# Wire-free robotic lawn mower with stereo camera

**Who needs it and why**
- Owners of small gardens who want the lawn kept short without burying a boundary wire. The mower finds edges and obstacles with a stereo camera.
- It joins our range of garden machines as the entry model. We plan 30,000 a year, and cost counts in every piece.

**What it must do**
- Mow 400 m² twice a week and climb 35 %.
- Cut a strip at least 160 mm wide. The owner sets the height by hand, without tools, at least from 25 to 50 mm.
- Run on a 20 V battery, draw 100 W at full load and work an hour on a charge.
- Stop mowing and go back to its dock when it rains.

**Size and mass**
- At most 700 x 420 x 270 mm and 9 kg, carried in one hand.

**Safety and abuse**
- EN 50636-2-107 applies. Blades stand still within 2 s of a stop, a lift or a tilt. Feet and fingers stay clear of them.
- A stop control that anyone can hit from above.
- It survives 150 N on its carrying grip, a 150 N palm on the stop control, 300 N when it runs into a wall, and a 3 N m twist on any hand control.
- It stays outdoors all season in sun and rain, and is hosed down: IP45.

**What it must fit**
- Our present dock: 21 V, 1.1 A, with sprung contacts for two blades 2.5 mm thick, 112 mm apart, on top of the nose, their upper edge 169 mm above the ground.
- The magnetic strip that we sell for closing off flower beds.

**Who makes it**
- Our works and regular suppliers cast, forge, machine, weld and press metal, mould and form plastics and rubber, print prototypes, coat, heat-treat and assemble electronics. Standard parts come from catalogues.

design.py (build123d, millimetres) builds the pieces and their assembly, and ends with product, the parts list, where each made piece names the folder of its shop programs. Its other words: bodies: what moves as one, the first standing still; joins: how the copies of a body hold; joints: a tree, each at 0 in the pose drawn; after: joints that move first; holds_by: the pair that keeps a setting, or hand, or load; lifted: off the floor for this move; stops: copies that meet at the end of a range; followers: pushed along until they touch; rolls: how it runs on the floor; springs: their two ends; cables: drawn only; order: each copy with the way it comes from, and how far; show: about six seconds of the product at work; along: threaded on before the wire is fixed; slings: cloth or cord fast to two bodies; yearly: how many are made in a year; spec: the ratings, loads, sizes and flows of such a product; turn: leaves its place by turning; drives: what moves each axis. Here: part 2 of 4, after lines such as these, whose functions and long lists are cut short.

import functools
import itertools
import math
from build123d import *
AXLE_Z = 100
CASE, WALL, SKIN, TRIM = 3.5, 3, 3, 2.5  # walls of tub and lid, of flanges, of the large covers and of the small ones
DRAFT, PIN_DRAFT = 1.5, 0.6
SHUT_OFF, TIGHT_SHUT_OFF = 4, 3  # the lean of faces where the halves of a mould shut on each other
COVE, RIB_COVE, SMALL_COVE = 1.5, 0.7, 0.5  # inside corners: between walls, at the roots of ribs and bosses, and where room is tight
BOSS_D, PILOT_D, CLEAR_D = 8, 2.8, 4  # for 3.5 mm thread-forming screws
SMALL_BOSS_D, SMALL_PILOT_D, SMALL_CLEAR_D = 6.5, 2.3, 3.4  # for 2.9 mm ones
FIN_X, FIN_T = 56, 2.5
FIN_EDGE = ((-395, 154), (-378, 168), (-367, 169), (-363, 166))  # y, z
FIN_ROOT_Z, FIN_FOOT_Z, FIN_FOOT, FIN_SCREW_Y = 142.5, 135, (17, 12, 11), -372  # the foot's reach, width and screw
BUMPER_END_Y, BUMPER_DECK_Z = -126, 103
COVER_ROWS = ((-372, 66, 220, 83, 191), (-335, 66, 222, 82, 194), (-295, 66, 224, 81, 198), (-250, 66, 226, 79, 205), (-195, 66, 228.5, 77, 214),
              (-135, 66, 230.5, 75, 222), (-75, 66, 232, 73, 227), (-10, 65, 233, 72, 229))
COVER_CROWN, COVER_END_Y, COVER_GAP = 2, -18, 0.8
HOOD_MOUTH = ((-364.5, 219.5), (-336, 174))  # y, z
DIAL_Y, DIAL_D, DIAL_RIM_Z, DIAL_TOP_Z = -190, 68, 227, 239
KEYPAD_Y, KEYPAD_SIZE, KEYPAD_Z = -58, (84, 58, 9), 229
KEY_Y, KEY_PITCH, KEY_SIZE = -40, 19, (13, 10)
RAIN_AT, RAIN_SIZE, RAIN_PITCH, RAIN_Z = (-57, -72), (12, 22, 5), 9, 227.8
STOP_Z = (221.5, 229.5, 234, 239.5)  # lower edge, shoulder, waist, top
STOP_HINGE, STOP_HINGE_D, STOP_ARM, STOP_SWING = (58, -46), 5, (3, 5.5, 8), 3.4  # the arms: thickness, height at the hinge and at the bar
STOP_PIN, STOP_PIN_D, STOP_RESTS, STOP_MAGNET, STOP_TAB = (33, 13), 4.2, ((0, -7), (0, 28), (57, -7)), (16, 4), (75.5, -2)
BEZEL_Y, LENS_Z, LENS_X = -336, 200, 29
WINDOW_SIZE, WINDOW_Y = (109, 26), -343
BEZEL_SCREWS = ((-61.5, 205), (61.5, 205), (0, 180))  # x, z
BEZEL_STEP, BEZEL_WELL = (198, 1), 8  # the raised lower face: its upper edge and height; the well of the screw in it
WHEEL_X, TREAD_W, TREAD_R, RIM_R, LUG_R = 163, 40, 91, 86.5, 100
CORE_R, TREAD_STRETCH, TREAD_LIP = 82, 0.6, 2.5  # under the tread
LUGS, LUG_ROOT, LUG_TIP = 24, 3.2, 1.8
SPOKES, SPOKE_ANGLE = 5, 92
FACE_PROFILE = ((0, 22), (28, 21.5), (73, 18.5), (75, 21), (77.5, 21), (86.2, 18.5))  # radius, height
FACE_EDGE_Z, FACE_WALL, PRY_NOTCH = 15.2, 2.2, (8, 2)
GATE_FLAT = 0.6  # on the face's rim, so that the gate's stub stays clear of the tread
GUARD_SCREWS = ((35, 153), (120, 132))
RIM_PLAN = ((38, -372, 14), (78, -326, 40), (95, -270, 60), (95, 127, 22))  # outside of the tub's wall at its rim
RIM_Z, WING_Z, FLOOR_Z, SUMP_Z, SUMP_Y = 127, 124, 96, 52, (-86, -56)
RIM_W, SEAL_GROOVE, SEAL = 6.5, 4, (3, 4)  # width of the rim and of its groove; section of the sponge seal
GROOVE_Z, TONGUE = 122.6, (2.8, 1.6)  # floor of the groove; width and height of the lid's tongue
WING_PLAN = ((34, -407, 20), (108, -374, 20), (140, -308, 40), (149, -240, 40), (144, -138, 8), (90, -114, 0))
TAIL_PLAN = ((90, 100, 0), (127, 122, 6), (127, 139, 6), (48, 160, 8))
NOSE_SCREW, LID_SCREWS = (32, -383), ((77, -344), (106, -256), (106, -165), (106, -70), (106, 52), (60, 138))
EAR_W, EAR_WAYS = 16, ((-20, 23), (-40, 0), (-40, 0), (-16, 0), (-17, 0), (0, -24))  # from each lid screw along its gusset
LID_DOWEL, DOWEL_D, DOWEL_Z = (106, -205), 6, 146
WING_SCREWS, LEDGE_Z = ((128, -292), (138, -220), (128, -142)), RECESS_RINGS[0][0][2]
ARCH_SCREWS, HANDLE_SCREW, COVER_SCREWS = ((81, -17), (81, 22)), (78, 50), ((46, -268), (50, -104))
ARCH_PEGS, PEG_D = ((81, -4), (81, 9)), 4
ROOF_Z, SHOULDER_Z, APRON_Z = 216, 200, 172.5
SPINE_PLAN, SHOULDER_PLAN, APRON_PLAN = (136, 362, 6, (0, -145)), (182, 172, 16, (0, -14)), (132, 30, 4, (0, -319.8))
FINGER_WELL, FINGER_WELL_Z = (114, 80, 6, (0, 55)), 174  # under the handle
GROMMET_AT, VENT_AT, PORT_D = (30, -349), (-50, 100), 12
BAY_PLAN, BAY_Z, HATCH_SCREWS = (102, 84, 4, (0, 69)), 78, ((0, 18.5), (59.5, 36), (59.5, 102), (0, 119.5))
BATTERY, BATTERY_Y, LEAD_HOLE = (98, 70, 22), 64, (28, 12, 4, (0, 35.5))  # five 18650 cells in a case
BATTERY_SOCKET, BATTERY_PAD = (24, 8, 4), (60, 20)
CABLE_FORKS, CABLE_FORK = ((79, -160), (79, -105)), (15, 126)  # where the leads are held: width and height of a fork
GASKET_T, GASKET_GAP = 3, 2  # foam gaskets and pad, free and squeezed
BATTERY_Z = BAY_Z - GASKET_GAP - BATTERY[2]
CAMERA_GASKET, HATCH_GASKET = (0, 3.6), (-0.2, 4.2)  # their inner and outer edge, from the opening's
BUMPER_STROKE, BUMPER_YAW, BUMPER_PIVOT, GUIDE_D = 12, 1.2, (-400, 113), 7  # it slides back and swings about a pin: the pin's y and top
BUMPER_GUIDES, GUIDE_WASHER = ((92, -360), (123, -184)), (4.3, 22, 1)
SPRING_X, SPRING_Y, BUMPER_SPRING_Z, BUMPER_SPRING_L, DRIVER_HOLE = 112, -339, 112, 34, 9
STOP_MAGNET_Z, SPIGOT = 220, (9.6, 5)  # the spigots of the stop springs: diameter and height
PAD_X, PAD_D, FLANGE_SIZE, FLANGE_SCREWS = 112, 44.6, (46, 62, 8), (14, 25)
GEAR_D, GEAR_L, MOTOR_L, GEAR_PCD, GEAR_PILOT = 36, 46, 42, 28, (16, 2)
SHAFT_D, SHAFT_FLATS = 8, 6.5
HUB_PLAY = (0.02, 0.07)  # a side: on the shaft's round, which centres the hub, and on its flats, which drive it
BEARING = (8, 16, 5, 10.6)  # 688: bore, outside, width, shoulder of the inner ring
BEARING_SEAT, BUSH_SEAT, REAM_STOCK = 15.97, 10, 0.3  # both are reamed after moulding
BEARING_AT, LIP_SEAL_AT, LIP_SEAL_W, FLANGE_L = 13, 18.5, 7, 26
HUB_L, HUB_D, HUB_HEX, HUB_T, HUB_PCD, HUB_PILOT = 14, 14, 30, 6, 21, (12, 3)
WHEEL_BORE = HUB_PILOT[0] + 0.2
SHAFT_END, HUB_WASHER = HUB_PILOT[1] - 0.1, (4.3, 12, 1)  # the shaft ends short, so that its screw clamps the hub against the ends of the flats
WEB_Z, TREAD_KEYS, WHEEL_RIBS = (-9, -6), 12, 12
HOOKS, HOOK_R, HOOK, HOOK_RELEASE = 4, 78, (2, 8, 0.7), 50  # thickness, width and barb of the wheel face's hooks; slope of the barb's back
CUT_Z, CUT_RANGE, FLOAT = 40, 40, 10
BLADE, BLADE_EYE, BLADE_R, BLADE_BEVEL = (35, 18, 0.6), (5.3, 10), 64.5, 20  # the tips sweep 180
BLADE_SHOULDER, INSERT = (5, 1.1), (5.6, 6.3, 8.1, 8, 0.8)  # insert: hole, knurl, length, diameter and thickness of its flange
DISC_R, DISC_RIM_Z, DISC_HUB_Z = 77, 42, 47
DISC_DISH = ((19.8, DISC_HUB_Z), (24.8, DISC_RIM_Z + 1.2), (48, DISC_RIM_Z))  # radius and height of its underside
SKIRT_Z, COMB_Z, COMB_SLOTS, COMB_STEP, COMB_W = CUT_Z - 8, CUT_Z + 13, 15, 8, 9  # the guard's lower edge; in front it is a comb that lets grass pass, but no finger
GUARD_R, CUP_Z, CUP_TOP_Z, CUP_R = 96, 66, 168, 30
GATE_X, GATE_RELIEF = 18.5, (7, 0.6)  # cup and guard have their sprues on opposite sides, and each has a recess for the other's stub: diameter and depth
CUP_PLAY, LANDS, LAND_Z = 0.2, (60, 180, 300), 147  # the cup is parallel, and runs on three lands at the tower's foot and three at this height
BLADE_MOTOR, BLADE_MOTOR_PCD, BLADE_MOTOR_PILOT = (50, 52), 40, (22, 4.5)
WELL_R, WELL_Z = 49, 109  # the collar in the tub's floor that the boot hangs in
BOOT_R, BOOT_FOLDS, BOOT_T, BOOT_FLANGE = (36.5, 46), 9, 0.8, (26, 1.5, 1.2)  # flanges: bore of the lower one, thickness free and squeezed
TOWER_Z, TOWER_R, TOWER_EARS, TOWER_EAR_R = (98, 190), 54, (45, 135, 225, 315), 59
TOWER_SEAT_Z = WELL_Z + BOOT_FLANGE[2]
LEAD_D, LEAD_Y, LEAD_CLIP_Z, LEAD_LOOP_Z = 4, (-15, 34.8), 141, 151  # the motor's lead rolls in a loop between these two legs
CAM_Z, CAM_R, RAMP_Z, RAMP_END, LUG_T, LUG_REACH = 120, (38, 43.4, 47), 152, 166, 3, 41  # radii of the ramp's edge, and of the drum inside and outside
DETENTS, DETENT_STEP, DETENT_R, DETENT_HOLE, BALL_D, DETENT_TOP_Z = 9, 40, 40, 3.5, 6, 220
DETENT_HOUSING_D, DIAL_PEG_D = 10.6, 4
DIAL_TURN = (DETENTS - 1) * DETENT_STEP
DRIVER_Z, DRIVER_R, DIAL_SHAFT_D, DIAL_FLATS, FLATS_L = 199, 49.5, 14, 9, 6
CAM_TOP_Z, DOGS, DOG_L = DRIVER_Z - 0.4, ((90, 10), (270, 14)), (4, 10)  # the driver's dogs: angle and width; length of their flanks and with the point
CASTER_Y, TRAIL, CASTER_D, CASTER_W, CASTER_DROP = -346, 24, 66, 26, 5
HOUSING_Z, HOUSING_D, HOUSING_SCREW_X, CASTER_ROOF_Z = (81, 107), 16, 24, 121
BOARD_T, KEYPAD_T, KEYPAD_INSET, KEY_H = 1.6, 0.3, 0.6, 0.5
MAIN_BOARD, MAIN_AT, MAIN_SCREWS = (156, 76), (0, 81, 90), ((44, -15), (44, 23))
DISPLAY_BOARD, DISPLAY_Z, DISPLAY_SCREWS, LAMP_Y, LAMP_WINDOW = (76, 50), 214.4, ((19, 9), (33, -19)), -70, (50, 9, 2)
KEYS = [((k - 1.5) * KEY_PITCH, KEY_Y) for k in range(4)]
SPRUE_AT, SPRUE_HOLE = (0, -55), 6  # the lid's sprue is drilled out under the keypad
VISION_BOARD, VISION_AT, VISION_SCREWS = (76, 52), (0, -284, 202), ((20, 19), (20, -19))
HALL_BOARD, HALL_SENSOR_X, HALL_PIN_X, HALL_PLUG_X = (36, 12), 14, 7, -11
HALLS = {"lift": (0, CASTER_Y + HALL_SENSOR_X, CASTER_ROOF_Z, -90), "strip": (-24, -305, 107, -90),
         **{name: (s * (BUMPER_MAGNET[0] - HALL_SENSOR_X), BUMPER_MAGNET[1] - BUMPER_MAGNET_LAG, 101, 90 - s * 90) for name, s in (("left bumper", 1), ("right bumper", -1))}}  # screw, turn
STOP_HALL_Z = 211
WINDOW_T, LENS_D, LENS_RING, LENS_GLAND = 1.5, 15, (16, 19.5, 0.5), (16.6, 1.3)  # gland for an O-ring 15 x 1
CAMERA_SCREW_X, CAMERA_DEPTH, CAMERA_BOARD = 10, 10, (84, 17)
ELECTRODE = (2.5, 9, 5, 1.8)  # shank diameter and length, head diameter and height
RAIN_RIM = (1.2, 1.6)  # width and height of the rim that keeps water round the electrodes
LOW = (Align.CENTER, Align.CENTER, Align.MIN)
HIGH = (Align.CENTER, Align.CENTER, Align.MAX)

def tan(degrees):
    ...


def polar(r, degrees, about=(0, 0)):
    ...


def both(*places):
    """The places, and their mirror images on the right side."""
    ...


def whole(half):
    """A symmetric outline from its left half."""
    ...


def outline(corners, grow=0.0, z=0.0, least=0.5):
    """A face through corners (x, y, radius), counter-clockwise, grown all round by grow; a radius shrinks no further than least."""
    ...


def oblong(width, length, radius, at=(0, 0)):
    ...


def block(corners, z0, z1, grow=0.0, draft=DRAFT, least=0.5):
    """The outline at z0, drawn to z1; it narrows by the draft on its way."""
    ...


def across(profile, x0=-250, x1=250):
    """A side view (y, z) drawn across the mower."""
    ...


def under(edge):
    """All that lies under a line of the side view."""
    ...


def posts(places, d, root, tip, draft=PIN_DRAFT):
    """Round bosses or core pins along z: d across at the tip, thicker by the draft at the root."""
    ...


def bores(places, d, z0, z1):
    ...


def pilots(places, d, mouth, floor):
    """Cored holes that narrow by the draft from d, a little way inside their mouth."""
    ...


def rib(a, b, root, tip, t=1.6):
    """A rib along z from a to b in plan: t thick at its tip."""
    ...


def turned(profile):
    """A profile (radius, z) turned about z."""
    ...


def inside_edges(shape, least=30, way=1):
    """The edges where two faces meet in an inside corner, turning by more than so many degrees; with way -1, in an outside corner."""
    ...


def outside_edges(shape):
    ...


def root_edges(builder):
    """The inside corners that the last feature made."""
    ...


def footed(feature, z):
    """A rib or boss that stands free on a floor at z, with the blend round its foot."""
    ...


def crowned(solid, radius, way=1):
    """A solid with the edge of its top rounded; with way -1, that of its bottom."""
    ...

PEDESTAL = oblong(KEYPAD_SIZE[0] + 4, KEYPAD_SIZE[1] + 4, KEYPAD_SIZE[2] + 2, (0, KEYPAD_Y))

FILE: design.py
CAMERA_PORT = oblong(WINDOW_SIZE[0] - 2, WINDOW_SIZE[1] - 3, WINDOW_SIZE[1] / 2 - 1.6, (0, LENS_Z))


def hood_section(grow):
    """The inside of the hood in the bezel's plane, as x and z."""
    _, x1, z1, x2, z2 = COVER_ROWS[1]
    return whole([(x2 + grow + 0.4, HOOD_MOUTH[1][1] - 0.6), (x2 + grow, z2 + grow * 0.3), (x1 + grow * 0.55, z1 + grow), (x1 / 2, z1 + COVER_CROWN * 0.7 + grow)])


def make_bezel():
    """Drawn lying on its back: x across, y up, z forward from its face."""
    w, h = WINDOW_SIZE
    proud, oval = BEZEL_Y - WINDOW_Y, oblong(w, h, h / 2 - 0.1, (0, LENS_Z))
    lenses, posts_at = both((LENS_X, LENS_Z)), both((CAMERA_SCREW_X, LENS_Z))
    with BuildPart() as bezel:
        add(block(hood_section(-TRIM - 0.5), -TRIM, 0, draft=0))
        # the lower face stands proud, with a well for the middle screw
        (edge, step), (_, screw) = BEZEL_STEP, BEZEL_SCREWS[-1]
        well = block(oblong(BEZEL_WELL, 2 * BEZEL_WELL, BEZEL_WELL / 2 - 0.1, (0, screw + BEZEL_WELL / 2)), 0, step, draft=-3)
        add(block(hood_section(-TRIM - 0.5), 0, step, -0.6, 0).cut(well).split(Plane.XZ.offset(-edge)))
        add(block(oval, 0, proud, 1.5, 2))
        add(block(CAMERA_PORT, -TRIM, proud - WINDOW_T - 2.2, 0, 2), mode=Mode.SUBTRACT)
        add(block(oval, proud - WINDOW_T, proud, 0.15, 0), mode=Mode.SUBTRACT)
        add(posts(posts_at, SMALL_BOSS_D, proud - WINDOW_T - 2, -CAMERA_DEPTH))
        add(pilots(posts_at, SMALL_PILOT_D, -CAMERA_DEPTH, proud - WINDOW_T - 2), mode=Mode.SUBTRACT)
        add(bores(lenses, LENS_D + 0.2, 0, proud) + bores(lenses, LENS_GLAND[0], proud - WINDOW_T - LENS_GLAND[1], proud), mode=Mode.SUBTRACT)
        add(bores(BEZEL_SCREWS, SMALL_CLEAR_D, -TRIM, 0), mode=Mode.SUBTRACT)
    return bezel.part


def make_window():
    w, h = WINDOW_SIZE
    with BuildPart() as window:
        with BuildSketch():
            SlotOverall(w, h)
            with Locations(*both((LENS_X, 0))):
                Circle(LENS_D / 2 + 0.1, mode=Mode.SUBTRACT)
        extrude(amount=WINDOW_T)
    return window.part


def make_lens_ring():
    with BuildPart() as ring:
        with BuildSketch():
            Circle(LENS_RING[1] / 2)
            Circle(LENS_RING[0] / 2, mode=Mode.SUBTRACT)
        extrude(amount=LENS_RING[2])
    return ring.part


# ---------------------------------------------------------------- wheels, along z with the outer face up

def make_tread():
    half, seat = TREAD_W / 2, FACE_EDGE_Z - TREAD_LIP
    lug = Solid.make_loft([Wire.make_polygon([(r, s * t / 2, z) for s, z in ((-1, 0), (1, 0), (1, top), (-1, top))]) for r, t, top in
                           ((TREAD_R - 0.5, LUG_ROOT + 1, half), (TREAD_R + 2, LUG_ROOT - 0.5, half), (LUG_R - 2, LUG_TIP + 0.2, half), (LUG_R, LUG_TIP, half - 2))], ruled=True)
    with BuildPart() as tread:
        add(turned([(CORE_R, 0.8 - half), (CORE_R + 0.8, -half), (TREAD_R, -half), (TREAD_R, half), (RIM_R, half), (RIM_R, FACE_EDGE_Z),
                    (CORE_R - TREAD_LIP, FACE_EDGE_Z), (CORE_R - TREAD_LIP, seat), (CORE_R, seat)]))  # the lip between wheel and face
        with PolarLocations(0, LUGS):
            add(lug)
        with PolarLocations(0, LUGS, start_angle=180 / LUGS):
            add(lug.mirror(Plane.XY))
        with PolarLocations(CORE_R, TREAD_KEYS):
            with Locations((0, 0, seat)):
                Box(3.4, 4, TREAD_W, align=HIGH, mode=Mode.SUBTRACT)  # keyways
    return tread.part


def face_pockets(grow=0.0):
    """Between two spokes: a wide pocket, and a deeper one beside the leading spoke."""
    half = 180 / SPOKES
    wide = [(*polar(29, -half + 22), 1), (*polar(72, -half + 6), 1.5), (*polar(73.5, -half / 2.6), 50), (*polar(73.5, half / 2.6), 50), (*polar(72, half - 6), 1.5), (*polar(29, half - 22), 1)]
    deep = [(*polar(34, -8), 1), (*polar(67, -half + 11), 1), (*polar(68, 0), 1), (*polar(40, 11), 1)]
    return [block(wide, 14 - grow, 24, grow - 2.4 - grow * 0.3, -17, 1), block(deep, 9 - grow, 15, grow - 1.8 - grow * 0.3, -14, 1)]


@functools.cache
def face_body(inset=0.0):
    profile = [(min(r, FACE_PROFILE[-1][0] - inset), z - inset * (1.25 if 70 < r < 80 else 1)) for r, z in FACE_PROFILE]
    disc = turned([(0, 0), (FACE_PROFILE[-1][0] - inset + 0.05, 0), *reversed(profile)])
    return disc.cut(*(Rot(0, 0, (k + 0.5) * 360 / SPOKES) * p for k in range(SPOKES) for p in face_pockets(inset)))


def make_wheel_face():
    r, (t, w, barb) = HOOK_R, HOOK
    catch = WEB_Z[0] + 0.1
    crest = catch - barb / tan(HOOK_RELEASE)
    hook = Solid.extrude(Face(Wire.make_polygon([(x, -w, z) for x, z in (
        (r - t - 0.5, 19), (r - t, catch - 4), (r - t + 1.1, catch - 4), (r + barb, crest - 0.5), (r + barb, crest), (r, catch), (r + barb + 0.2, 19))])), (0, 2 * w, 0))
    hook = hook.intersect(block(oblong(20, w, 0, (r, 0)), catch - 4, 20, 0, -PIN_DRAFT)).solid()
    with BuildPart() as face:
        add(face_body())
        add([face_body(FACE_WALL), turned([(RIM_R - 8, -1), (RIM_R + 2, -1), (RIM_R + 2, FACE_EDGE_Z), (RIM_R - 8, FACE_EDGE_Z)])], mode=Mode.SUBTRACT)
        fillet(inside_edges(face.part, 45), RIB_COVE)
        with PolarLocations(0, HOOKS):
            add(hook)
        add(block(oblong(FACE_WALL + 1, PRY_NOTCH[0] + 2 * FACE_WALL, 1, (PRY_NOTCH[1] + FACE_WALL / 2 - 0.5 - FACE_PROFILE[-1][0], 0)), FACE_EDGE_Z, FACE_EDGE_Z + FACE_WALL + 0.5, draft=-1))  # the wall behind the notch
        add(block(oblong(2 * PRY_NOTCH[1], PRY_NOTCH[0], 1, (-FACE_PROFILE[-1][0], 0)), FACE_EDGE_Z, 24, draft=-1), mode=Mode.SUBTRACT)  # for a screwdriver
        add(block(oblong(2 * GATE_FLAT, 40, 0, (FACE_PROFILE[-1][0], 0)), FACE_EDGE_Z, 24, draft=-1), mode=Mode.SUBTRACT)
    return face.part


def make_wheel(drilled=True):
    """The core under the tread and the face. It is moulded with its web closed; the bore for the hub's pilot takes the sprue away."""
    (w0, w1), inner, outer = WEB_Z, -TREAD_W / 2, FACE_EDGE_Z - TREAD_LIP
    r = CORE_R + TREAD_STRETCH
    with BuildPart() as wheel:
        add(turned([(0, w0), (r - WALL, w0), (r - WALL + 0.15, inner), (r - 0.1, inner), (r, w0), (r - 0.22, outer), (r - WALL + 0.25, outer), (r - WALL, w1), (0, w1)]))
        fillet(inside_edges(wheel.part), COVE)
        add(block(hexagon(HUB_HEX + 0.4), w0, w0 - 3, 2.4, 0))
        with PolarLocations(0, WHEEL_RIBS, start_angle=180 / WHEEL_RIBS):
            add(rib((HUB_HEX / 2 + 2, 0), (r - 2, 0), w0 + 0.5, inner + 2, 1.8))
            add(rib((20, 0), (r - 2, 0), w1 - 0.5, w1 + 11, 1.8))
        fillet(inside_edges(wheel.part), RIB_COVE)
        with PolarLocations(0, TREAD_KEYS):
            add([block(oblong(2, 3.9, 0, (r, 0)), w0, end, draft=0.6) for end in (inner, outer)])
        add(block(hexagon(HUB_HEX + 0.4), w0, inner, 0, -1), mode=Mode.SUBTRACT)
        add(bores(HUB_SCREWS, 4.5, w0, w1), mode=Mode.SUBTRACT)
        with PolarLocations(HOOK_R - 1.6, HOOKS):
            Box(3.6, HOOK[1] + 0.6, 2 * TREAD_W, mode=Mode.SUBTRACT)
        if drilled:
            add(bores([(0, 0)], WHEEL_BORE, w0, w1), mode=Mode.SUBTRACT)
    return wheel.part


# ---------------------------------------------------------------- wheel drives

HUB_SCREWS = [polar(HUB_PCD / 2, a) for a in (0, 120, 240)]
GEAR_SCREWS = [polar(GEAR_PCD / 2, a) for a in (45, 135, 225, 315)]
PAD_SCREWS = [(sx * FLANGE_SCREWS[0], sy * FLANGE_SCREWS[1]) for sx in (1, -1) for sy in (1, -1)]
SHAFT_L = WHEEL_X + WEB_Z[0] + SHAFT_END - PAD_X


def hexagon(flats):
    return [(*polar(flats / math.sqrt(3), a), 1) for a in range(0, 360, 60)]


def side(s, x):
    """A place on the axle with z pointing outwards: s is 1 on the left and -1 on the right."""
    return Pos(s * x, 0, AXLE_Z) * Rot(0, s * 90, 0)


def flatted(on_round=0.0, on_flats=0.0):
    """The section of the motors' shafts; with play, of the hub's bore."""
    return Face(Wire.make_circle(SHAFT_D / 2 + on_round)).intersect(Face.make_rect(SHAFT_FLATS + 2 * on_flats, 2 * SHAFT_D)).face()


def hub_bore(z0, z1):
    return Solid.extrude(flatted(*HUB_PLAY).moved(Pos(0, 0, z0)), (0, 0, z1 - z0))


def make_hub(tapped=True):
    """For both wheels and the disc. Its face lies on z = 0; the bore is parallel, for an 8 mm shaft with two flats."""
    with BuildPart() as hub:
        add(block(hexagon(HUB_HEX), 0, -HUB_T, draft=0))
        add(bores([(0, 0)], HUB_D, -HUB_L, -HUB_T) + bores([(0, 0)], HUB_PILOT[0], 0, HUB_PILOT[1]))
        add(hub_bore(-HUB_L, HUB_PILOT[1]), mode=Mode.SUBTRACT)
        if tapped:
            add(bores(HUB_SCREWS, 4, -HUB_T, 0), mode=Mode.SUBTRACT)
    return hub.part


def make_motor_flange(reamed=True):
    _, outer, _, _ = BEARING
    r, seat = outer / 2, BEARING_SEAT / 2
    bore = [(r - 1.2, BEARING_AT - 0.7), (seat, BEARING_AT), (seat, FLANGE_L - 0.5)] if reamed else [(r - 1.2, BEARING_AT), (seat - REAM_STOCK, BEARING_AT), (seat - REAM_STOCK / 2, FLANGE_L - 0.6)]
    with BuildPart() as flange:
        add(block(oblong(*FLANGE_SIZE), 0, WALL, draft=0))
        add(posts([(0, 0)], outer + 5, WALL, FLANGE_L))
        with PolarLocations(0, 4):
            add(Solid.make_loft([Wire.make_polygon([(r, -t, z), (x, -t, z), (x, t, z), (r, t, z)]) for x, t, z in ((21, 1.1, WALL), (r + 3, 0.8, FLANGE_L - 3))], ruled=True))
        # pilot of the gearbox, shoulder, seat of the bearing and of the lip seal
        add(turned([(0, 0), (r + 0.5, 0), (r + 0.06, 0.5), (r - 0.05, BEARING_AT - 2.5), (r - 1.2, BEARING_AT - 2.5), *bore, (r + 0.4, FLANGE_L), (0, FLANGE_L)]), mode=Mode.SUBTRACT)
        add(turned([(19.3, 0), (21.4, 0), (21.4, 1.15), (19.3, 1.15)]), mode=Mode.SUBTRACT)  # for an O-ring 39 x 1.5
        add(bores(GEAR_SCREWS, 3.4, 0, WALL) + bores(PAD_SCREWS, CLEAR_D, 0, WALL), mode=Mode.SUBTRACT)
    return flange.part


def make_gearmotor():
    with BuildPart() as motor:
        Cylinder(GEAR_D / 2, GEAR_L, align=HIGH)
        with Locations((0, 0, -GEAR_L)):
            Cylinder(GEAR_D / 2 - 0.3, MOTOR_L, align=HIGH)
        chamfer(motor.edges().sort_by(Axis.Z)[0], 1)
        Cylinder(GEAR_PILOT[0] / 2, GEAR_PILOT[1], align=LOW)
        add(bores([(0, 0)], SHAFT_D + 0.06, -12, GEAR_PILOT[1]) + bores(GEAR_SCREWS, 3, -7, 0), mode=Mode.SUBTRACT)
    return motor.part


def flatted_shaft(start, end):
    """A motor's shaft with two flats and an M4 hole in its end."""
    shoulder = end - SHAFT_END - HUB_L
    with BuildPart() as shaft:
        add(bores([(0, 0)], SHAFT_D, start, shoulder))
        add(Solid.extrude(flatted().moved(Pos(0, 0, shoulder)), (0, 0, end - shoulder)))
        chamfer(shaft.faces().sort_by(Axis.Z)[-1].edges(), 0.4)
        add(bores([(0, 0)], 4, end - 10, end), mode=Mode.SUBTRACT)
    return shaft.part


def make_gearmotor_shaft():
    return flatted_shaft(-12, SHAFT_L)


# ---------------------------------------------------------------- tub and lid

TOWER_SCREWS = [polar(TOWER_EAR_R, a) for a in TOWER_EARS]
MAIN_POSTS = [(x, y + MAIN_AT[1]) for x, y in both(*MAIN_SCREWS)]
HALL_PLACES = {name: Pos(x, y, z) * Rot(0, 0, turn) for name, (x, y, z, turn) in HALLS.items()}
STOP_HALL_PLACES = {name: Pos(s * (STOP_MAGNET[0] + HALL_SENSOR_X), STOP_MAGNET[1], STOP_HALL_Z) * Rot(180, 0, 90 + s * 90) for name, s in (("left stop", 1), ("right stop", -1))}


def ears(z0, z1):
    """Plates that tie each lid screw into the rim."""
    out = []
    for screw, way in zip(both(*LID_SCREWS, LID_DOWEL), (w for x, y in (*EAR_WAYS, (-1, 0)) for w in ((x, y), (-x, y)))):
        plan = [(-5.5, -5.5, 5), (4, -EAR_W / 2), (8, -EAR_W / 2), (8, EAR_W / 2), (4, EAR_W / 2), (-5.5, 5.5, 5)]
        out.append(Pos(*screw) * Rot(0, 0, math.degrees(math.atan2(way[1], way[0]))) * block(plan, z0, z1, draft=0))
    return out


def hall_mount(place, depth):
    """A screw boss and a locating pin under a sensor board, and the boss's pilot hole."""
    plastic = [*posts([(0, 0)], SMALL_BOSS_D, -depth, 0), *posts([(HALL_PIN_X, 0)], 3.6, -min(depth, 9), 0), *bores([(HALL_PIN_X, 0)], 2, -1, BOARD_T + 0.5)]
    return [place * p for p in plastic], place * pilots([(0, 0)], SMALL_PILOT_D, 0, -min(max(depth - 1, 8.6), 14))[0]


@functools.cache
def tub_body(inset=0.0):
    """The pan, with the room for the cutting unit, the battery bay and the caster's socket beneath it."""
    y0, y1 = SUMP_Y
    pan = block(whole(RIM_PLAN), RIM_Z + (inset > 0), SUMP_Z + inset, -inset)
    hollow = under([(-400, FLOOR_Z + inset), (y0 + inset / 2, FLOOR_Z + inset), (y1 + inset * 1.2, SUMP_Z), (y1 + inset * 1.2 + 2, SUMP_Z - 3)])
    pan = pan.cut(hollow)
    pan = pan.fillet(COVE + inset, inside_edges(pan))
    pan = pan.fillet(COVE + (inset == 0), [e for e in outside_edges(pan) if e.center().Z < RIM_Z - 1])
    bay = crowned(block(oblong(*BAY_PLAN), SUMP_Z - 1, BAY_Z + inset, inset), COVE + inset / 2)
    socket, = posts([(0, CASTER_Y)], HOUSING_D + 2 * inset, FLOOR_Z - 1, CASTER_ROOF_Z - CASE + inset)
    pan = pan.cut(bay, socket)
    return pan.fillet(COVE, [e for e in outside_edges(pan) if e.center().Z < RIM_Z - 1]) if inset else pan


def make_tub():
    rim, lid_screws = whole(RIM_PLAN), both(NOSE_SCREW, *LID_SCREWS)
    plate, floor, deck = WING_Z - WALL, FLOOR_Z + CASE, BUMPER_DECK_Z
    tower = [(x, y + DIAL_Y) for x, y in TOWER_SCREWS]
    caster, hatch = both((HOUSING_SCREW_X, CASTER_Y)), both(*HATCH_SCREWS)
    halls = [hall_mount(place, place.position.Z - floor + 1) for place in HALL_PLACES.values()]
    with BuildPart() as tub:
        add(tub_body())
        # rim, pads of the gearmotors, wings for the shell and the bumper, and the tail for the rear guard
        add(block(rim, RIM_Z, GROOVE_Z - 2.4, RIM_W, 0))
        add([side(s, PAD_X) * p for s in (1, -1) for p in (*posts([(0, 0)], PAD_D, -20, 0), *posts(PAD_SCREWS, BOSS_D, -20, 0))])
        fillet(inside_edges(tub.part), RIB_COVE)
        add([block(whole(plan), plate, WING_Z, draft=0) for plan in (WING_PLAN, TAIL_PLAN)])
        fillet(inside_edges(tub.part).filter_by_position(Axis.Z, WING_Z - 0.1, WING_Z + 0.1), COVE)
        # ears of the lid's screws; beside the wheels, where no wing carries them, they have two gussets each
        add(ears(plate, WING_Z))
        gusset = Solid.extrude(Face(Wire.make_polygon([(x, -0.9, z) for x, z in ((-13, plate + 1), (-13, plate - 14), (2, plate), (2, plate + 1))])), (0, 1.8, 0))
        add([Pos(x, y + dy) * Rot(0, 0, 0 if x > 0 else 180) * gusset.intersect(rib((-14, 0), (3, 0), plate + 2, plate - 15, 1.4)).solid() for x, y in both(*LID_SCREWS[3:5]) for dy in (5.6, -5.6)])
        # stiffening ribs under the wings, and the channel of the bumper's pin
        add([*(rib((s * 93.5, y), (s * 138, y), plate + 1, deck + 5, 1.8) for s in (1, -1) for y in (-240, -200, -154)),
             *(rib((x, BUMPER_PIVOT[0] - 6), (x, RIM_PLAN[0][1] + 1.5), plate + 1, deck + 2, 2.2) for x, in both((GUIDE_D / 2 + 1.45,)))])
        fillet(root_edges(tub), SMALL_COVE)
        groove = block(rim, GROOVE_Z, RIM_Z, SEAL_GROOVE, -1).cut(block(rim, GROOVE_Z, RIM_Z, 0, 1))
        add([tub_body(CASE), crowned(groove, SMALL_COVE, -1)], mode=Mode.SUBTRACT)
        # seats of the lid's screws, and dowels that lead the lid down before anything else meets
        webs = [rib((x, y), (x + a * 6 / math.hypot(a, b), y + b * 6 / math.hypot(a, b)), plate + 1, RIM_Z, 6.4) for screw, (wx, b) in zip(LID_SCREWS, EAR_WAYS) for (x, y), a in zip(both(screw), (wx, -wx))]
        dowels = posts(both(LID_DOWEL), DOWEL_D - 0.3, plate + 1, DOWEL_Z - 5, 0.5) + posts(both(LID_DOWEL), DOWEL_D - 0.3 - 10 * tan(20), DOWEL_Z - 5, DOWEL_Z, 20)
        add(bores(lid_screws, 9.6, plate, RIM_Z) + webs + dowels)
        # bosses that carry the shell
        features = posts(both(*WING_SCREWS), 13, plate, LEDGE_Z - SKIN, 2)
        # guides of the bumper, and the blades that its springs bear on, each with a ramp
        features += posts(both(*BUMPER_GUIDES), GUIDE_D + 3, plate + 1, deck)
        features += [rib((x, y - 13), (x, y + 16), plate + 1, deck + 2, 1.8) for x, y in both(*BUMPER_GUIDES)]
        seat = SPRING_Y + BUMPER_SPRING_L
        ramp = across([(seat - 1, deck), (seat + 3, deck), (seat - 1, deck + 4)])
        features += [rib((x, seat + 0.15), (x, seat + 16), plate + 1, deck + 0.6, 2.2).cut(ramp) for x in (SPRING_X, -SPRING_X)]
        # stiffening ribs across the floor
        features += [rib((-92.5, y), (92.5, y), floor - 1, floor + 5, 1.8) for y in (-255, -120)]
        saddles = [((x, SUMP_Y[0]), (x, BAY_PLAN[3][1] - BAY_PLAN[1] / 2 - 1)) for x, in both((16,), (44,), (76,))]
        features += [rib(a, b, SUMP_Z + 1, BAY_Z + 2, 1.8).intersect(tub_body(CASE / 2)).solid() for a, b in (*saddles, *(((-96, y), (96, y)) for y in (-42, 0)))]
        features += [rib((x, -298), (x, SUMP_Y[0] - 4), floor - 1, floor + 5, 1.8) for x in (-60, 60)]
        # bosses of the hatch and of the main board
        features += [Pos(x, y) * Rot(0, 0, 0 if x >= 0 else 180) * posts([(0, 0)], BOSS_D, SUMP_Z + 1, SUMP_Z + 13)[0] for x, y in hatch]
        features += posts(MAIN_POSTS, SMALL_BOSS_D, BAY_Z + 1, MAIN_AT[2])
        features += [rib((s * 74, y), (s * 92, y), SUMP_Z + 1, MAIN_AT[2]) for s in (1, -1) for y in (56, 96)]
        add(features)
        fillet(root_edges(tub), RIB_COVE)
        # on the floor: forks that hold the leads along the walls, the collar that the boot hangs in, and the bosses of tower and caster
        features = [rib((x + s * CABLE_FORK[0] / 2, y - 4), (x + s * CABLE_FORK[0] / 2, y + 4), floor - 1, CABLE_FORK[1]) for x, y in both(*CABLE_FORKS) for s in (1, -1)]
        features += posts([(0, DIAL_Y)], 2 * (WELL_R + WALL), floor - 1, WELL_Z) + posts(tower, BOSS_D, floor - 1, TOWER_SEAT_Z) + posts(caster, BOSS_D, floor - 1, floor + 11)
        features = [footed(feature, floor) for feature in features]
        # ends of the bumper's guides, mounts of the sensors, and the battery's stops
        features += posts(both(*BUMPER_GUIDES), GUIDE_D - 0.1, deck, deck - SKIN - 0.4)
        features += [p for plastic, _ in halls for p in plastic if p.bounding_box().min.Z < floor or p.bounding_box().max.Z < CASTER_ROOF_Z]
        features += [HALL_PLACES["lift"] * bores([(HALL_PIN_X, 0)], 2, -1, BOARD_T + 0.5)[0]]
        features += posts([HALLS[f"{name} bumper"][:2] for name in ("left", "right")], SMALL_BOSS_D, FLOOR_Z + 1, FLOOR_Z - 5.5)
        stop = BATTERY_Y + BATTERY[1] / 2 + 1.3
        features += [rib((s * 30, stop), (s * 51.5, stop), BAY_Z + 1, BAY_Z - 10) for s in (1, -1)]
        add(features)
        # openings and screw holes
        holes = [*posts([(0, DIAL_Y)], 2 * WELL_R, FLOOR_Z, WELL_Z), block(oblong(*LEAD_HOLE), BAY_Z, BAY_Z + CASE, draft=0)]
        holes += [side(s, PAD_X) * p for s in (1, -1) for p in (*posts([(0, 0)], GEAR_D + 0.4, 0, -23), *pilots(PAD_SCREWS, PILOT_D, 0, -16.5))]
        holes += bores(lid_screws, CLEAR_D, plate, RIM_Z) + bores(both(*WING_SCREWS), CLEAR_D, plate, LEDGE_Z)
        holes += posts(both(*WING_SCREWS), 8, plate, LEDGE_Z - SKIN - WALL, 2)
        holes += bores(both(*GUARD_SCREWS), CLEAR_D, plate, WING_Z) + pilots(both(*BUMPER_GUIDES), PILOT_D, deck - 4, plate)
        holes += pilots(tower, PILOT_D, TOWER_SEAT_Z, floor - 0.6) + pilots(caster, PILOT_D, FLOOR_Z, floor + 9) + pilots(hatch, PILOT_D, SUMP_Z, SUMP_Z + 11)
        holes += posts([(0, HALLS["lift"][1] - 0.6)], 4.6, FLOOR_Z, FLOOR_Z + 9)  # cores out the foot of the lift sensor's boss
        holes += pilots(MAIN_POSTS, SMALL_PILOT_D, MAIN_AT[2], BAY_Z + CASE) + [pilot for _, pilot in halls]
        add(holes, mode=Mode.SUBTRACT)
    return tub.part


def make_lid_seal():
    rim, (w, h) = whole(RIM_PLAN), SEAL
    with BuildPart() as seal:
        add(block(rim, 0, h, (SEAL_GROOVE + w) / 2, 0))
        add(block(rim, 0, h, (SEAL_GROOVE - w) / 2, 0), mode=Mode.SUBTRACT)
    return seal.part


FRONT = Pos(0, BEZEL_Y) * Rot(90, 0, 0)  # the bezel's plane
DISPLAY_POSTS = [(x, y + KEYPAD_Y) for x, y in both(*DISPLAY_SCREWS)]
VISION_POSTS = [(x, y + VISION_AT[1]) for x, y in both(*VISION_SCREWS)]
ELECTRODES = [(RAIN_AT[0], RAIN_AT[1] + s * RAIN_PITCH / 2) for s in (1, -1)]


@functools.cache
def lid_body(inset=0.0):
    """Spine, shoulders with the well under the handle, apron under the camera, and the pedestals of the keypad and the rain sensor."""
    foot = RIM_Z - (inset > 0)
    rooms = [block(oblong(*plan), foot, top - inset, -inset, draft, COVE + 0.5) for plan, top, draft in ((SPINE_PLAN, ROOF_Z, 2), (SHOULDER_PLAN, SHOULDER_Z, 2), (APRON_PLAN, APRON_Z, 1))]
    rooms[1] = rooms[1].cut(crowned(block(oblong(*FINGER_WELL), FINGER_WELL_Z - inset, SHOULDER_Z + 1, inset, -2), COVE + inset, -1))
    rooms = [room.fillet(COVE + (inset == 0), [e for e in outside_edges(room) if e.center().Z > RIM_Z]) for room in rooms]
    keypad = crowned(block(PEDESTAL, KEYPAD_Z - KEYPAD_T - inset, ROOF_Z - 6, -inset, -2), COVE if inset else SMALL_COVE)
    rain = block(oblong(*RAIN_SIZE, RAIN_AT), RAIN_Z - inset, ROOF_Z - 6, -inset * 0.7 - 0.3, -1)
    return rooms[0].fuse(*rooms[1:], keypad, rain)

def make_lid(drilled=True):
    rim, top, roof = whole(RIM_PLAN), RIM_Z + WALL, ROOF_Z - CASE
    keys = KEYPAD_Z - KEYPAD_T
    detent, dial = [(DETENT_R, DIAL_Y)], [(0, DIAL_Y)]
    collar = DRIVER_Z + WALL + FLATS_L + 0.3
    with BuildPart() as lid:
        add(block(rim, RIM_Z, top, RIM_W, 0))
        add(block(rim, RIM_Z, RIM_Z - TONGUE[1], (SEAL_GROOVE + TONGUE[0]) / 2, 3).cut(block(rim, RIM_Z, RIM_Z - TONGUE[1], (SEAL_GROOVE - TONGUE[0]) / 2, -3)))
        fillet(inside_edges(lid.part), SMALL_COVE)
        add(lid_body())
        fillet(inside_edges(lid.part), COVE)
        add(FRONT * block(CAMERA_PORT, -14.5, -TRIM - GASKET_GAP, 3.4, 1))  # the camera's port
        add([rib((s * 60, y), (s * 92, y), top - 1, top + 22, 1.8) for s in (1, -1) for y in (-270, -225, -180, -135)])
        # each screw boss stands on an ear, and a gusset ties it to the wall
        add(ears(RIM_Z, top) + [block(oblong(11, 22, 5, (x, y + 5.5)), RIM_Z, top, draft=0) for x, y in both(NOSE_SCREW)] + posts(both(*LID_SCREWS), BOSS_D, top, RIM_Z + 14))
        add([rib((x, y), (x + a, y + b), top - 1, RIM_Z + 12, 2) for screw, (wx, b) in zip(LID_SCREWS, EAR_WAYS) for (x, y), a in zip(both(screw), (wx, -wx))])
        fillet([e for e in inside_edges(lid.part) if e.center().Z > top - 0.1], RIB_COVE)
        add([FRONT * p for p in posts(BEZEL_SCREWS, SMALL_BOSS_D, -14, -TRIM)])  # the bezel's bosses
        add(lid_body(CASE), mode=Mode.SUBTRACT)
        # bearing of the dial
        add(posts(dial, DIAL_SHAFT_D + 7, roof + 1, collar) + posts(dial, DIAL_SHAFT_D + 6, ROOF_Z - 1, ROOF_Z + 4))
        fillet(root_edges(lid), COVE)
        # pegs that locate the arches, and cups that lead in the bosses of panel and cover
        features = posts(both(*ARCH_PEGS), PEG_D, SHOULDER_Z - 1, SHOULDER_Z + 4) + posts(both(*ARCH_PEGS), PEG_D - 4 * tan(25), SHOULDER_Z + 4, SHOULDER_Z + 6, 25)
        for places, d, z in ((both(HANDLE_SCREW), BOSS_D, SHOULDER_Z), (both(*COVER_SCREWS), SMALL_BOSS_D, ROOF_Z)):
            r = d / 2 + 0.3
            features += [Pos(x, y, z) * turned([(r, -1), (r + 2, -1), (r + 1.9, 3), (r + 1.1, 3), (r + 0.03, 1.5)]) for x, y in places]
        features += [block(oblong(*RAIN_SIZE, RAIN_AT), RAIN_Z, RAIN_Z + RAIN_RIM[1], -0.3, 1).cut(block(oblong(*RAIN_SIZE, RAIN_AT), RAIN_Z, RAIN_Z + RAIN_RIM[1], -0.3 - RAIN_RIM[0], -1))]
        # housing of the dial's detent, and the stop bar's spigots and forks
        features += posts(detent, DETENT_HOUSING_D, roof + 1, DRIVER_Z + WALL + 1) + posts(detent, DETENT_HOUSING_D, ROOF_Z - 1, DETENT_TOP_Z + 2)
        features += posts(both(STOP_PIN), SPIGOT[0], ROOF_Z - 1, ROOF_Z + SPIGOT[1])
        (_, y), z, r = STOP_HINGE, STOP_Z[0], STOP_HINGE_D / 2 + 0.1
        slot = across([(y - r, z), (y + r, z), (y + r + 0.05, z + 3), (y + r + 1, z + 4.5), (y - r - 1, z + 4.5), (y - r - 0.05, z + 3)]).fuse(Solid.make_cylinder(r, 200, Plane((-100, y, z + 0.1), z_dir=(1, 0, 0))))
        features += [rib((x, y - 5.5), (x, y + 5.5), ROOF_Z - 1, z + 4.4, 2.2).cut(slot) for x, in both(*((STOP_HINGE[0] + s * (STOP_ARM[0] / 2 + 1.5),) for s in (1, -1)))]
        # bosses of the boards
        features += posts(DISPLAY_POSTS, SMALL_BOSS_D, keys - 1, DISPLAY_Z + BOARD_T) + posts(VISION_POSTS, SMALL_BOSS_D, roof + 1, VISION_AT[2])
        for place in STOP_HALL_PLACES.values():
            features += [place * p for p in (*posts([(0, 0)], SMALL_BOSS_D, -4, 0), *posts([(0, 0)], SMALL_BOSS_D, -4, -10.2), *posts([(HALL_PIN_X, 0)], 3.6, -3, 0), *bores([(HALL_PIN_X, 0)], 2, -1, BOARD_T + 0.5))]
        add(features)
        # openings and screw holes
        holes = [FRONT * block(CAMERA_PORT, -TRIM - 1, -17, 0.1, 1), *(FRONT * p for p in pilots(BEZEL_SCREWS, SMALL_PILOT_D, -TRIM, -TRIM - 9))]
        holes += bores(both(NOSE_SCREW), CLEAR_D, RIM_Z, top) + pilots(both(*LID_SCREWS), PILOT_D, RIM_Z, RIM_Z + 12)
        holes += bores([GROMMET_AT, VENT_AT], PORT_D, RIM_Z, top)
        holes += [block(oblong(DOWEL_D + more, DOWEL_D + 0.3, DOWEL_D / 2, p), RIM_Z, top, draft=0) for p, more in zip(both(LID_DOWEL), (0.3, 1.1))]
        holes += bores(both(*ARCH_SCREWS, HANDLE_SCREW), CLEAR_D, SHOULDER_Z - CASE, SHOULDER_Z) + bores(both(*COVER_SCREWS), SMALL_CLEAR_D, roof, ROOF_Z)
        holes += posts(dial, DIAL_SHAFT_D + 0.4, ROOF_Z + 4, collar) + bores(dial, DIAL_SHAFT_D + 3.2, collar, collar + 2.6)  # for an O-ring 14 x 2
        holes += posts(detent, BALL_D + 0.1, DRIVER_Z + WALL + 1, DETENT_TOP_Z) + posts(both(STOP_PIN), STOP_PIN_D + 2, ROOF_Z + SPIGOT[1], ROOF_Z)
        holes += [block(plan, keys - CASE, keys, 0.5, -1) for plan in (oblong(*KEY_SIZE, 2.5, p) for p in KEYS)] + [block(oblong(*LAMP_WINDOW, (0, LAMP_Y)), keys - CASE, keys, draft=-1)]
        holes += bores(ELECTRODES, ELECTRODE[0] + 0.1, RAIN_Z - CASE, RAIN_Z)
        holes += pilots(DISPLAY_POSTS, SMALL_PILOT_D, DISPLAY_Z, keys - 2.5) + pilots(VISION_POSTS, SMALL_PILOT_D, VISION_AT[2], roof + 0.5)
        holes += [place * pilots([(0, 0)], SMALL_PILOT_D, 0, -8.6)[0] for place in STOP_HALL_PLACES.values()]
        if drilled:
            holes += bores([SPRUE_AT], SPRUE_HOLE, keys - CASE, keys)
        add(holes, mode=Mode.SUBTRACT)
    return lid.part


def make_camera_gasket():
    with BuildPart() as gasket:
        add(block(CAMERA_PORT, 0, GASKET_T, CAMERA_GASKET[1], 0))
        add(block(CAMERA_PORT, 0, GASKET_T, CAMERA_GASKET[0], 0), mode=Mode.SUBTRACT)
    return gasket.part


HATCH_PLAN = (BAY_PLAN[0] + 29, BAY_PLAN[1] + 28, 10, BAY_PLAN[3])


def make_hatch():
    face = SUMP_Z - GASKET_GAP
    x, y = BATTERY[0] / 2 - 4, BATTERY[1] / 2 - 4
    with BuildPart() as hatch:
        add(block(oblong(*HATCH_PLAN), face, face - WALL, draft=10))
        add(bores(both(*HATCH_SCREWS), 7, face, SUMP_Z))  # they limit the gasket's squeeze
        add([rib((k * x, BATTERY_Y - y), (k * x, BATTERY_Y + y), face - 1, BATTERY_Z, 1.8) for k in (-1, -0.5, 0, 0.5, 1)])
        add(block(oblong(*BAY_PLAN), face, SUMP_Z + 2, -0.3, 6).cut(block(oblong(*BAY_PLAN), face, SUMP_Z + 2, -2.3, -1)))  # the lip inside the gasket
        add(bores(both(*HATCH_SCREWS), CLEAR_D, face - WALL, SUMP_Z), mode=Mode.SUBTRACT)
    return hatch.part


def make_hatch_gasket():
    with BuildPart() as gasket:
        add(block(oblong(*BAY_PLAN), 0, GASKET_T, HATCH_GASKET[1], 0))
        add(block(oblong(*BAY_PLAN), 0, GASKET_T, HATCH_GASKET[0], 0), mode=Mode.SUBTRACT)
    return gasket.part


def make_battery():
    with BuildPart() as pack:
        Box(*BATTERY, align=LOW)
        fillet(pack.edges().filter_by(Axis.Y), 5)
        with Locations((0, LEAD_HOLE[3][1] - BATTERY_Y, BATTERY[2] - BATTERY_SOCKET[2] / 2)):
            Box(*BATTERY_SOCKET, mode=Mode.SUBTRACT)
    return pack.part


def make_battery_pad():
    with BuildPart() as pad:
        with BuildSketch():
            RectangleRounded(*BATTERY_PAD, 2)
        extrude(amount=GASKET_T)
    return pad.part


def make_charging_fin():
    """The blade's middle lies on x = 0; the foot is bent aside under it."""
    (reach, width, screw), t = FIN_FOOT, FIN_T
    with BuildPart() as fin:
        with BuildSketch(Plane.YZ):
            add(outline(fin_blade()))
        extrude(amount=t / 2, both=True)
        with BuildSketch(Plane.XZ.offset(-FIN_SCREW_Y)):
            with BuildLine():
                FilletPolyline((0, FIN_ROOT_Z), (0, FIN_FOOT_Z + t / 2), (reach, FIN_FOOT_Z + t / 2), radius=1.5 * t)
                offset(amount=t / 2, side=Side.BOTH, kind=Kind.INTERSECTION)
            make_face()
            with Locations((reach, FIN_FOOT_Z)):
                Rectangle(t, 3 * t, align=(Align.MIN, Align.CENTER), mode=Mode.SUBTRACT)
        extrude(amount=width / 2, both=True)
        add(bores([(screw, FIN_SCREW_Y)], SMALL_CLEAR_D, FIN_FOOT_Z, FIN_FOOT_Z + t), mode=Mode.SUBTRACT)
    return fin.part


def fin_blade():
    return [(FIN_EDGE[0][0], FIN_ROOT_Z, 1.5), (FIN_EDGE[-1][0], FIN_ROOT_Z, 1.5), *((y, z, 2.5) for y, z in reversed(FIN_EDGE))]


def electrode_profile():
    d, length, head, high = ELECTRODE
    return [(0, -length), (d / 2 - 0.3, -length), (d / 2, 0.3 - length), (d / 2, 0), (head / 2, 0), (head / 2, high - 0.6), (head / 2 - 0.6, high), (0, high)]


def make_rain_electrode():
    with BuildPart() as pin:
        add(turned(electrode_profile()))
    return pin.part


# ---------------------------------------------------------------- cutting unit, about its own axis

MOTOR_SCREWS = [polar(BLADE_MOTOR_PCD / 2, a) for a in (45, 135, 225, 315)]
BLADE_ANGLES = (60, 180, 300)
HUB_Z = DISC_HUB_Z + TRIM
MOTOR_Z = CUP_Z + WALL
DISC_SHAFT_L = MOTOR_Z - HUB_Z + SHAFT_END
MOTOR_RING_Z = MOTOR_Z + 1.2  # ledge for an O-ring 50 x 2 round the motor


def cup_bore(z):
    return CUP_R - 2.6 - (CUP_TOP_Z - z) * tan(0.55)


def cup_notch():
    """The way out for the motor's lead."""
    return block(oblong(10, 12, 0, (0, CUP_R)), CUP_TOP_Z, CUP_TOP_Z - 25)


def tower_notch():
    return block(oblong(10, 12, 0, (0, CUP_R + 2)), LEAD_CLIP_Z, TOWER_Z[1], draft=-TIGHT_SHUT_OFF)


def lands():
    """The sectors of the tower whose bore widens downwards from its upper lands; between them it widens upwards from the lower ones."""
    return [Rot(0, 0, a) * block(oblong(CUP_R, CUP_R, 0, (CUP_R - 3, 0)), TOWER_Z[0], LAND_Z, draft=TIGHT_SHUT_OFF) for a in LANDS]


def make_motor_cup():
    r, pilot, (step, _, squeezed) = cup_bore(CUP_TOP_Z), BLADE_MOTOR_PILOT[0] / 2 + 0.1, BOOT_FLANGE
    lug = [(-LUG_T / 2 - 0.2, CUP_TOP_Z), (LUG_T / 2 + 0.2, CUP_TOP_Z)]
    seat = CUP_Z + squeezed
    with BuildPart() as cup:
        # the step in its foot clamps the boot on the guard
        add(turned([(pilot, CUP_Z), (step - 0.2, CUP_Z), (step - 0.1, seat), (CUP_R - 0.8, seat), (CUP_R, seat + 2), (CUP_R, CUP_TOP_Z), (r + 0.5, CUP_TOP_Z), (r, CUP_TOP_Z - 0.6),
                    (cup_bore(MOTOR_Z), MOTOR_RING_Z), (BLADE_MOTOR[0] / 2 + 0.2, MOTOR_RING_Z), (BLADE_MOTOR[0] / 2 + 0.2, MOTOR_Z), (pilot, MOTOR_Z)]))
        # the lug that runs in the tower's slot and rests on the cam
        with BuildSketch(Plane.YZ.offset(CUP_R - 1.5)):
            with BuildLine():
                nose = RAMP_Z + 0.03 + LUG_T / 2
                Polyline((-LUG_T / 2, nose), *lug, (LUG_T / 2, nose))
                ThreePointArc((LUG_T / 2, nose), (0, nose - LUG_T / 2), (-LUG_T / 2, nose))
            make_face()
        extrude(amount=LUG_REACH - CUP_R + 1.5)
        fillet(inside_edges(cup.part), SMALL_COVE)
        add(cup_notch(), mode=Mode.SUBTRACT)
        add(bores(MOTOR_SCREWS, 4.5, CUP_Z, MOTOR_Z) + posts([(-GATE_X, 0)], GATE_RELIEF[0], CUP_Z, CUP_Z + GATE_RELIEF[1], 30), mode=Mode.SUBTRACT)
    return cup.part


def make_guide_tower():
    """Its flange clamps the boot on the tub, and its sleeve reaches down inside the boot. Lands and slot get silicone grease."""
    (foot, top), low, seat, r = TOWER_Z, RAMP_Z - CUT_RANGE / 2, TOWER_SEAT_Z, CUP_R + CUP_PLAY
    bore, lean, deck = r + 0.2, (top - seat) * tan(0.6), seat + TRIM
    with BuildPart() as tower:
        add(turned([(r, foot), (bore + 2.6, foot), (bore + 2.8, seat), (TOWER_R, seat), (TOWER_R, deck), (bore + 3.3, deck), (bore + 3.3 - lean, top), (r + (top - foot) * tan(0.6), top)]))
        fillet(inside_edges(tower.part), COVE)
        add([Rot(0, 0, a) * block(oblong(22, 12, 5.9, (TOWER_EAR_R - 5, 0)), seat, deck, draft=0) for a in TOWER_EARS])
        # ribs that carry the cam, one of them right under the cup's lug; their noses centre it
        add([rib(polar(bore + 2, a), polar(CAM_R[2] + 1, a), seat + 1, CAM_Z + 5, 2.2) for a in range(0, 360, 60)])
        # the channel that grips the motor's lead
        add(rib((0, bore + 2), (0, LEAD_Y[1] + 2), seat + 1, LEAD_CLIP_Z + 2, LEAD_D + 3.4))
        fillet(inside_edges(tower.part), RIB_COVE)
        add(turned([(CAM_R[1] - 0.45, CAM_Z), (TOWER_R, CAM_Z), (TOWER_R, CAM_Z + 6), (CAM_R[1] - 0.52, CAM_Z + 6)]), mode=Mode.SUBTRACT)
        wide = r + (LAND_Z - foot) * tan(0.6)
        add([land.intersect(turned([(r - 1, foot), (r + 1.5, foot), (r + 1.5, LAND_Z), (r - 1, LAND_Z)])).solid() for land in lands()])
        add([land.intersect(turned([(0, foot), (wide, foot), (r, LAND_Z), (0, LAND_Z)])).solid() for land in lands()], mode=Mode.SUBTRACT)
        add(block(oblong(LEAD_D - 0.4, 6, 0, (0, LEAD_Y[1] - LEAD_D / 2 + 3.25)), deck + 2, LEAD_CLIP_Z + 4, draft=-0.5), mode=Mode.SUBTRACT)
        add(bores(TOWER_SCREWS, CLEAR_D, seat, deck), mode=Mode.SUBTRACT)
        add([block(oblong(12, LUG_T + 0.6, 0, (CUP_R + 2, 0)), low + 0.03, top, draft=-0.5), tower_notch()], mode=Mode.SUBTRACT)
    return tower.part


def boot_line():
    """The middle of the boot's wall, from the guard up to the tub's collar."""
    low, high = CUP_Z + BOOT_FLANGE[1], WELL_Z
    return [(BOOT_R[k % 2], low + (high - low) * k / BOOT_FOLDS) for k in range(BOOT_FOLDS + 1)]


def make_boot():
    """A bellows of EPDM, 50 Shore A, that closes the tub round the cup without rubbing on it, and folds into the tub's collar."""
    (bore, t, _), line = BOOT_FLANGE, boot_line()
    (r0, z0), (r1, z1) = line[:2]
    half = BOOT_T / 2 * math.hypot(r1 - r0, z1 - z0) / (z1 - z0)
    with BuildPart() as boot:
        add(turned([(bore, CUP_Z), (r0 + half, CUP_Z), *((r + half, z) for r, z in line), (WELL_R + WALL, WELL_Z), (WELL_R + WALL, WELL_Z + t), (r1 - half, WELL_Z + t),
                    *((r - half, z) for r, z in reversed(line)), (bore, z0)]))
    return boot.part


def ramp_band(low, high, r0, r1):
    """What lies between two heights over the cam's ramp, and two radii."""
    angles = [RAMP_END * (k / 16 - 1) for k in range(33)]
    corners = ((r0, low), (r1, low), (r1, high), (r0, high))
    return Solid.make_loft([Wire.make_polygon([(*polar(r, a), RAMP_Z + a * CUT_RANGE / DIAL_TURN + z) for r, z in corners]) for a in angles])


def under_ramp(r0, r1):
    """The room from the cam's foot to the middle of its ramp, with draft on both ends and inside."""
    sections = []
    for share in (k / 16 - 1 for k in range(33)):
        high = RAMP_Z + share * RAMP_END * CUT_RANGE / DIAL_TURN - WALL / 2
        lean = (high - CAM_Z + 1) * tan(SHUT_OFF)
        foot = (share * lean, CAM_Z - 1)
        sections.append(Rot(0, 0, share * RAMP_END) * Wire.make_polygon([(r0 - lean, *foot), (r1, *foot), (r1, 0, high), (r0, 0, high)]))
    return Solid.make_loft(sections)


def dog(angle, width, *flank):
    """A dog of the driver, or its notch in the cam, from the corners (beyond half the width, z) of one flank."""
    half = [(width / 2 + y, z) for y, z in flank]
    return Rot(0, 0, angle) * across([*half, *((-y, z) for y, z in reversed(half))], CAM_R[1] - 1, CAM_R[2] + 1)


def make_height_cam():
    """A drum with a ramp inside that climbs 40 mm in 320 degrees. The cup's lug passes the gap between the ramp's ends when the drum is put on."""
    (_, bore, outer), top = CAM_R, CAM_TOP_Z
    lean, depth = (top - CAM_Z) * tan(0.5), DRIVER_Z - DOG_L[1] - 1
    with BuildPart() as cam:
        # the bore widens upwards above the ramp, and downwards beneath it
        wide = (top - CAM_Z) * tan(0.65)
        add(turned([(bore - 0.3, CAM_Z), (outer, CAM_Z), (outer - lean, top - 0.6), (outer - lean - 0.5, top), (bore - 0.3 + wide, top)]))
        beneath = under_ramp(bore - 3, bore + 3)
        add(beneath.intersect(turned([(bore - 1, CAM_Z), (bore + 1.5, CAM_Z), (bore + 1.5, top), (bore - 1, top)])).solid())
        add(beneath.intersect(turned([(0, CAM_Z), (bore + 0.4, CAM_Z), (bore + 0.4 - wide, top), (0, top)])).solid(), mode=Mode.SUBTRACT)
        add(ramp_band(-WALL, 0, CAM_R[0], bore + 1.8))
        add([dog(a, w, (0.15, depth), (0.25, top - 2.5), (2.5, top), (2.5, top + 1)) for a, w in DOGS], mode=Mode.SUBTRACT)
    return cam.part


def make_cam_driver():
    top = DRIVER_Z + WALL
    with BuildPart() as driver:
        add(bores([(0, 0)], 2 * DRIVER_R, DRIVER_Z, top) + posts([(0, 0)], DIAL_SHAFT_D + 4.6, top, top + FLATS_L))
        with BuildSketch(Plane.XY.offset(top)):
            Circle(DIAL_SHAFT_D / 2 + 0.1)
            Rectangle(20, DIAL_FLATS + 0.2, mode=Mode.INTERSECT)
        extrude(amount=FLATS_L, mode=Mode.SUBTRACT)
        add(bores([polar(DETENT_R, k * DETENT_STEP - DIAL_TURN / 2) for k in range(DETENTS)], DETENT_HOLE, DRIVER_Z, top) + bores([(0, 0)], 6.6, DRIVER_Z, top), mode=Mode.SUBTRACT)
        # a skirt that centres the cam's rim, and two pointed dogs that turn it from opposite sides; the plate holds it down
        rim = CAM_R[2] - (CAM_TOP_Z - CAM_Z) * tan(0.5) + 0.35
        add(turned([(rim, DRIVER_Z), (rim + 0.05, DRIVER_Z - 3), (rim + 1.8, DRIVER_Z - 7), (DRIVER_R - 0.1, DRIVER_Z - 7), (DRIVER_R, DRIVER_Z)]).intersect(block(oblong(120, 76, 0), DRIVER_Z, DRIVER_Z - 8)))
        ring = turned([(CAM_R[1] + 0.2, DRIVER_Z), (CAM_R[1] + 0.3, DRIVER_Z - DOG_L[1]), (CAM_R[2] - 0.4, DRIVER_Z - DOG_L[1]), (CAM_R[2] - 0.3, DRIVER_Z)])
        add([dog(a, w, (1 - w / 2, DRIVER_Z - DOG_L[1]), (-0.05, DRIVER_Z - DOG_L[0]), (0, DRIVER_Z + 1)).intersect(ring).solid() for a, w in DOGS])
        # two pegs with a web between them meet the detent's housing at the dial's ends
        end = DIAL_TURN / 2 + 2 * math.degrees(math.asin((DETENT_HOUSING_D + DIAL_PEG_D + 0.08) / 4 / DETENT_R))
        pegs = [polar(DETENT_R, s * end) for s in (1, -1)]
        add([*posts(pegs, DIAL_PEG_D, top, top + 4), rib(*pegs, top, top + 4, 2)])
    return driver.part


def comb_slots():
    slot = crowned(block(oblong(20, COMB_W, 0, (GUARD_R, 0)), SKIRT_Z, COMB_Z, draft=TIGHT_SHUT_OFF), COVE)
    return [Rot(0, 0, 270 + (k - (COMB_SLOTS - 1) / 2) * COMB_STEP) * slot for k in range(COMB_SLOTS)]


def make_blade_guard():
    r, foot, hole = GUARD_R, SKIRT_Z, BLADE_MOTOR_PILOT[0] / 2 + 0.1
    with BuildPart() as guard:
        add(turned([(hole, CUP_Z), (hole, CUP_Z - TRIM), (r - 14, CUP_Z - TRIM), (r - 3.2, CUP_Z - 12), (r - TRIM, foot), (r, foot), (r - 0.7, CUP_Z - 11), (r - 13, CUP_Z)]))
        fillet(guard.edges().filter_by(GeomType.CIRCLE).filter_by(lambda e: e.radius > r - 13.5 and e.arc_center.Z > CUP_Z - 11.5), COVE + TRIM)
        fillet(inside_edges(guard.part), COVE)
        with PolarLocations(0, 8, start_angle=22.5):
            add(rib((27, 0), (r - 12, 0), CUP_Z - 1.5, CUP_Z - 7, 1.5))
        fillet(inside_edges(guard.part), RIB_COVE)
        # a rib before each tooth of the comb; the middle two leave room for the caster
        for k in range(1, COMB_SLOTS):
            angle = (k - COMB_SLOTS / 2) * COMB_STEP
            out = 1.5 if abs(angle) < COMB_STEP else 4
            back = across([(-r + 2, foot), (-r - out, foot), (-r - out + 0.5, CUP_Z - 12), (-r + 5, CUP_Z - 5.5), (-r + 5.2, CUP_Z - 8.5), (-r + 2, CUP_Z - 11.5)])
            add(Rot(0, 0, angle) * rib((0, 8 - r), (0, -8 - r), foot, CUP_Z - 4, 1.6).intersect(back).solid())
        fillet(inside_edges(guard.part), SMALL_COVE)
        add([*comb_slots(), *bores(MOTOR_SCREWS, 4.5, CUP_Z - TRIM, CUP_Z), *posts([(GATE_X, 0)], GATE_RELIEF[0], CUP_Z, CUP_Z - GATE_RELIEF[1], 30)], mode=Mode.SUBTRACT)
    return guard.part


def make_blade_disc():
    rim, pivots, seat = DISC_RIM_Z, [polar(BLADE_R, a) for a in BLADE_ANGLES], CUT_Z + BLADE_SHOULDER[1]
    with BuildPart() as disc:
        add(turned([(HUB_PILOT[0] / 2 + 0.1, DISC_HUB_Z), *DISC_DISH, (DISC_R, rim), (DISC_R - 0.2, rim + 6), (DISC_R - 2.2, rim + 6), (DISC_R - 2.4, rim + TRIM),
                    *((r + 0.8, z + TRIM) for r, z in reversed(DISC_DISH)), (HUB_PILOT[0] / 2 + 0.1, HUB_Z)]))
        add(block(hexagon(HUB_HEX + 0.4), HUB_Z, HUB_Z + 3, 2.2, 0))
        add(block(hexagon(HUB_HEX + 0.4), HUB_Z, HUB_Z + 3, 0, 0), mode=Mode.SUBTRACT)
        add(posts(pivots, 11.5, rim + 1, seat + INSERT[2]) + posts(pivots, 11.5, rim + 1, seat))
        add(bores(pivots, INSERT[0], seat, seat + INSERT[2]) + bores(HUB_SCREWS, 4.5, DISC_HUB_Z, HUB_Z), mode=Mode.SUBTRACT)
    return disc.part


def make_blade():
    """About its eye; both long edges are ground."""
    (length, width, t), (eye, back) = BLADE, BLADE_EYE
    bevel = t / tan(BLADE_BEVEL)
    with BuildPart() as blade:
        with BuildSketch(Plane.YZ.offset(-back)):
            Polygon((-width / 2, 0), (width / 2, 0), (width / 2 - bevel, t), (bevel - width / 2, t), align=None)
        extrude(amount=length)
        Cylinder(eye / 2, 2 * t, mode=Mode.SUBTRACT)
    return blade.part
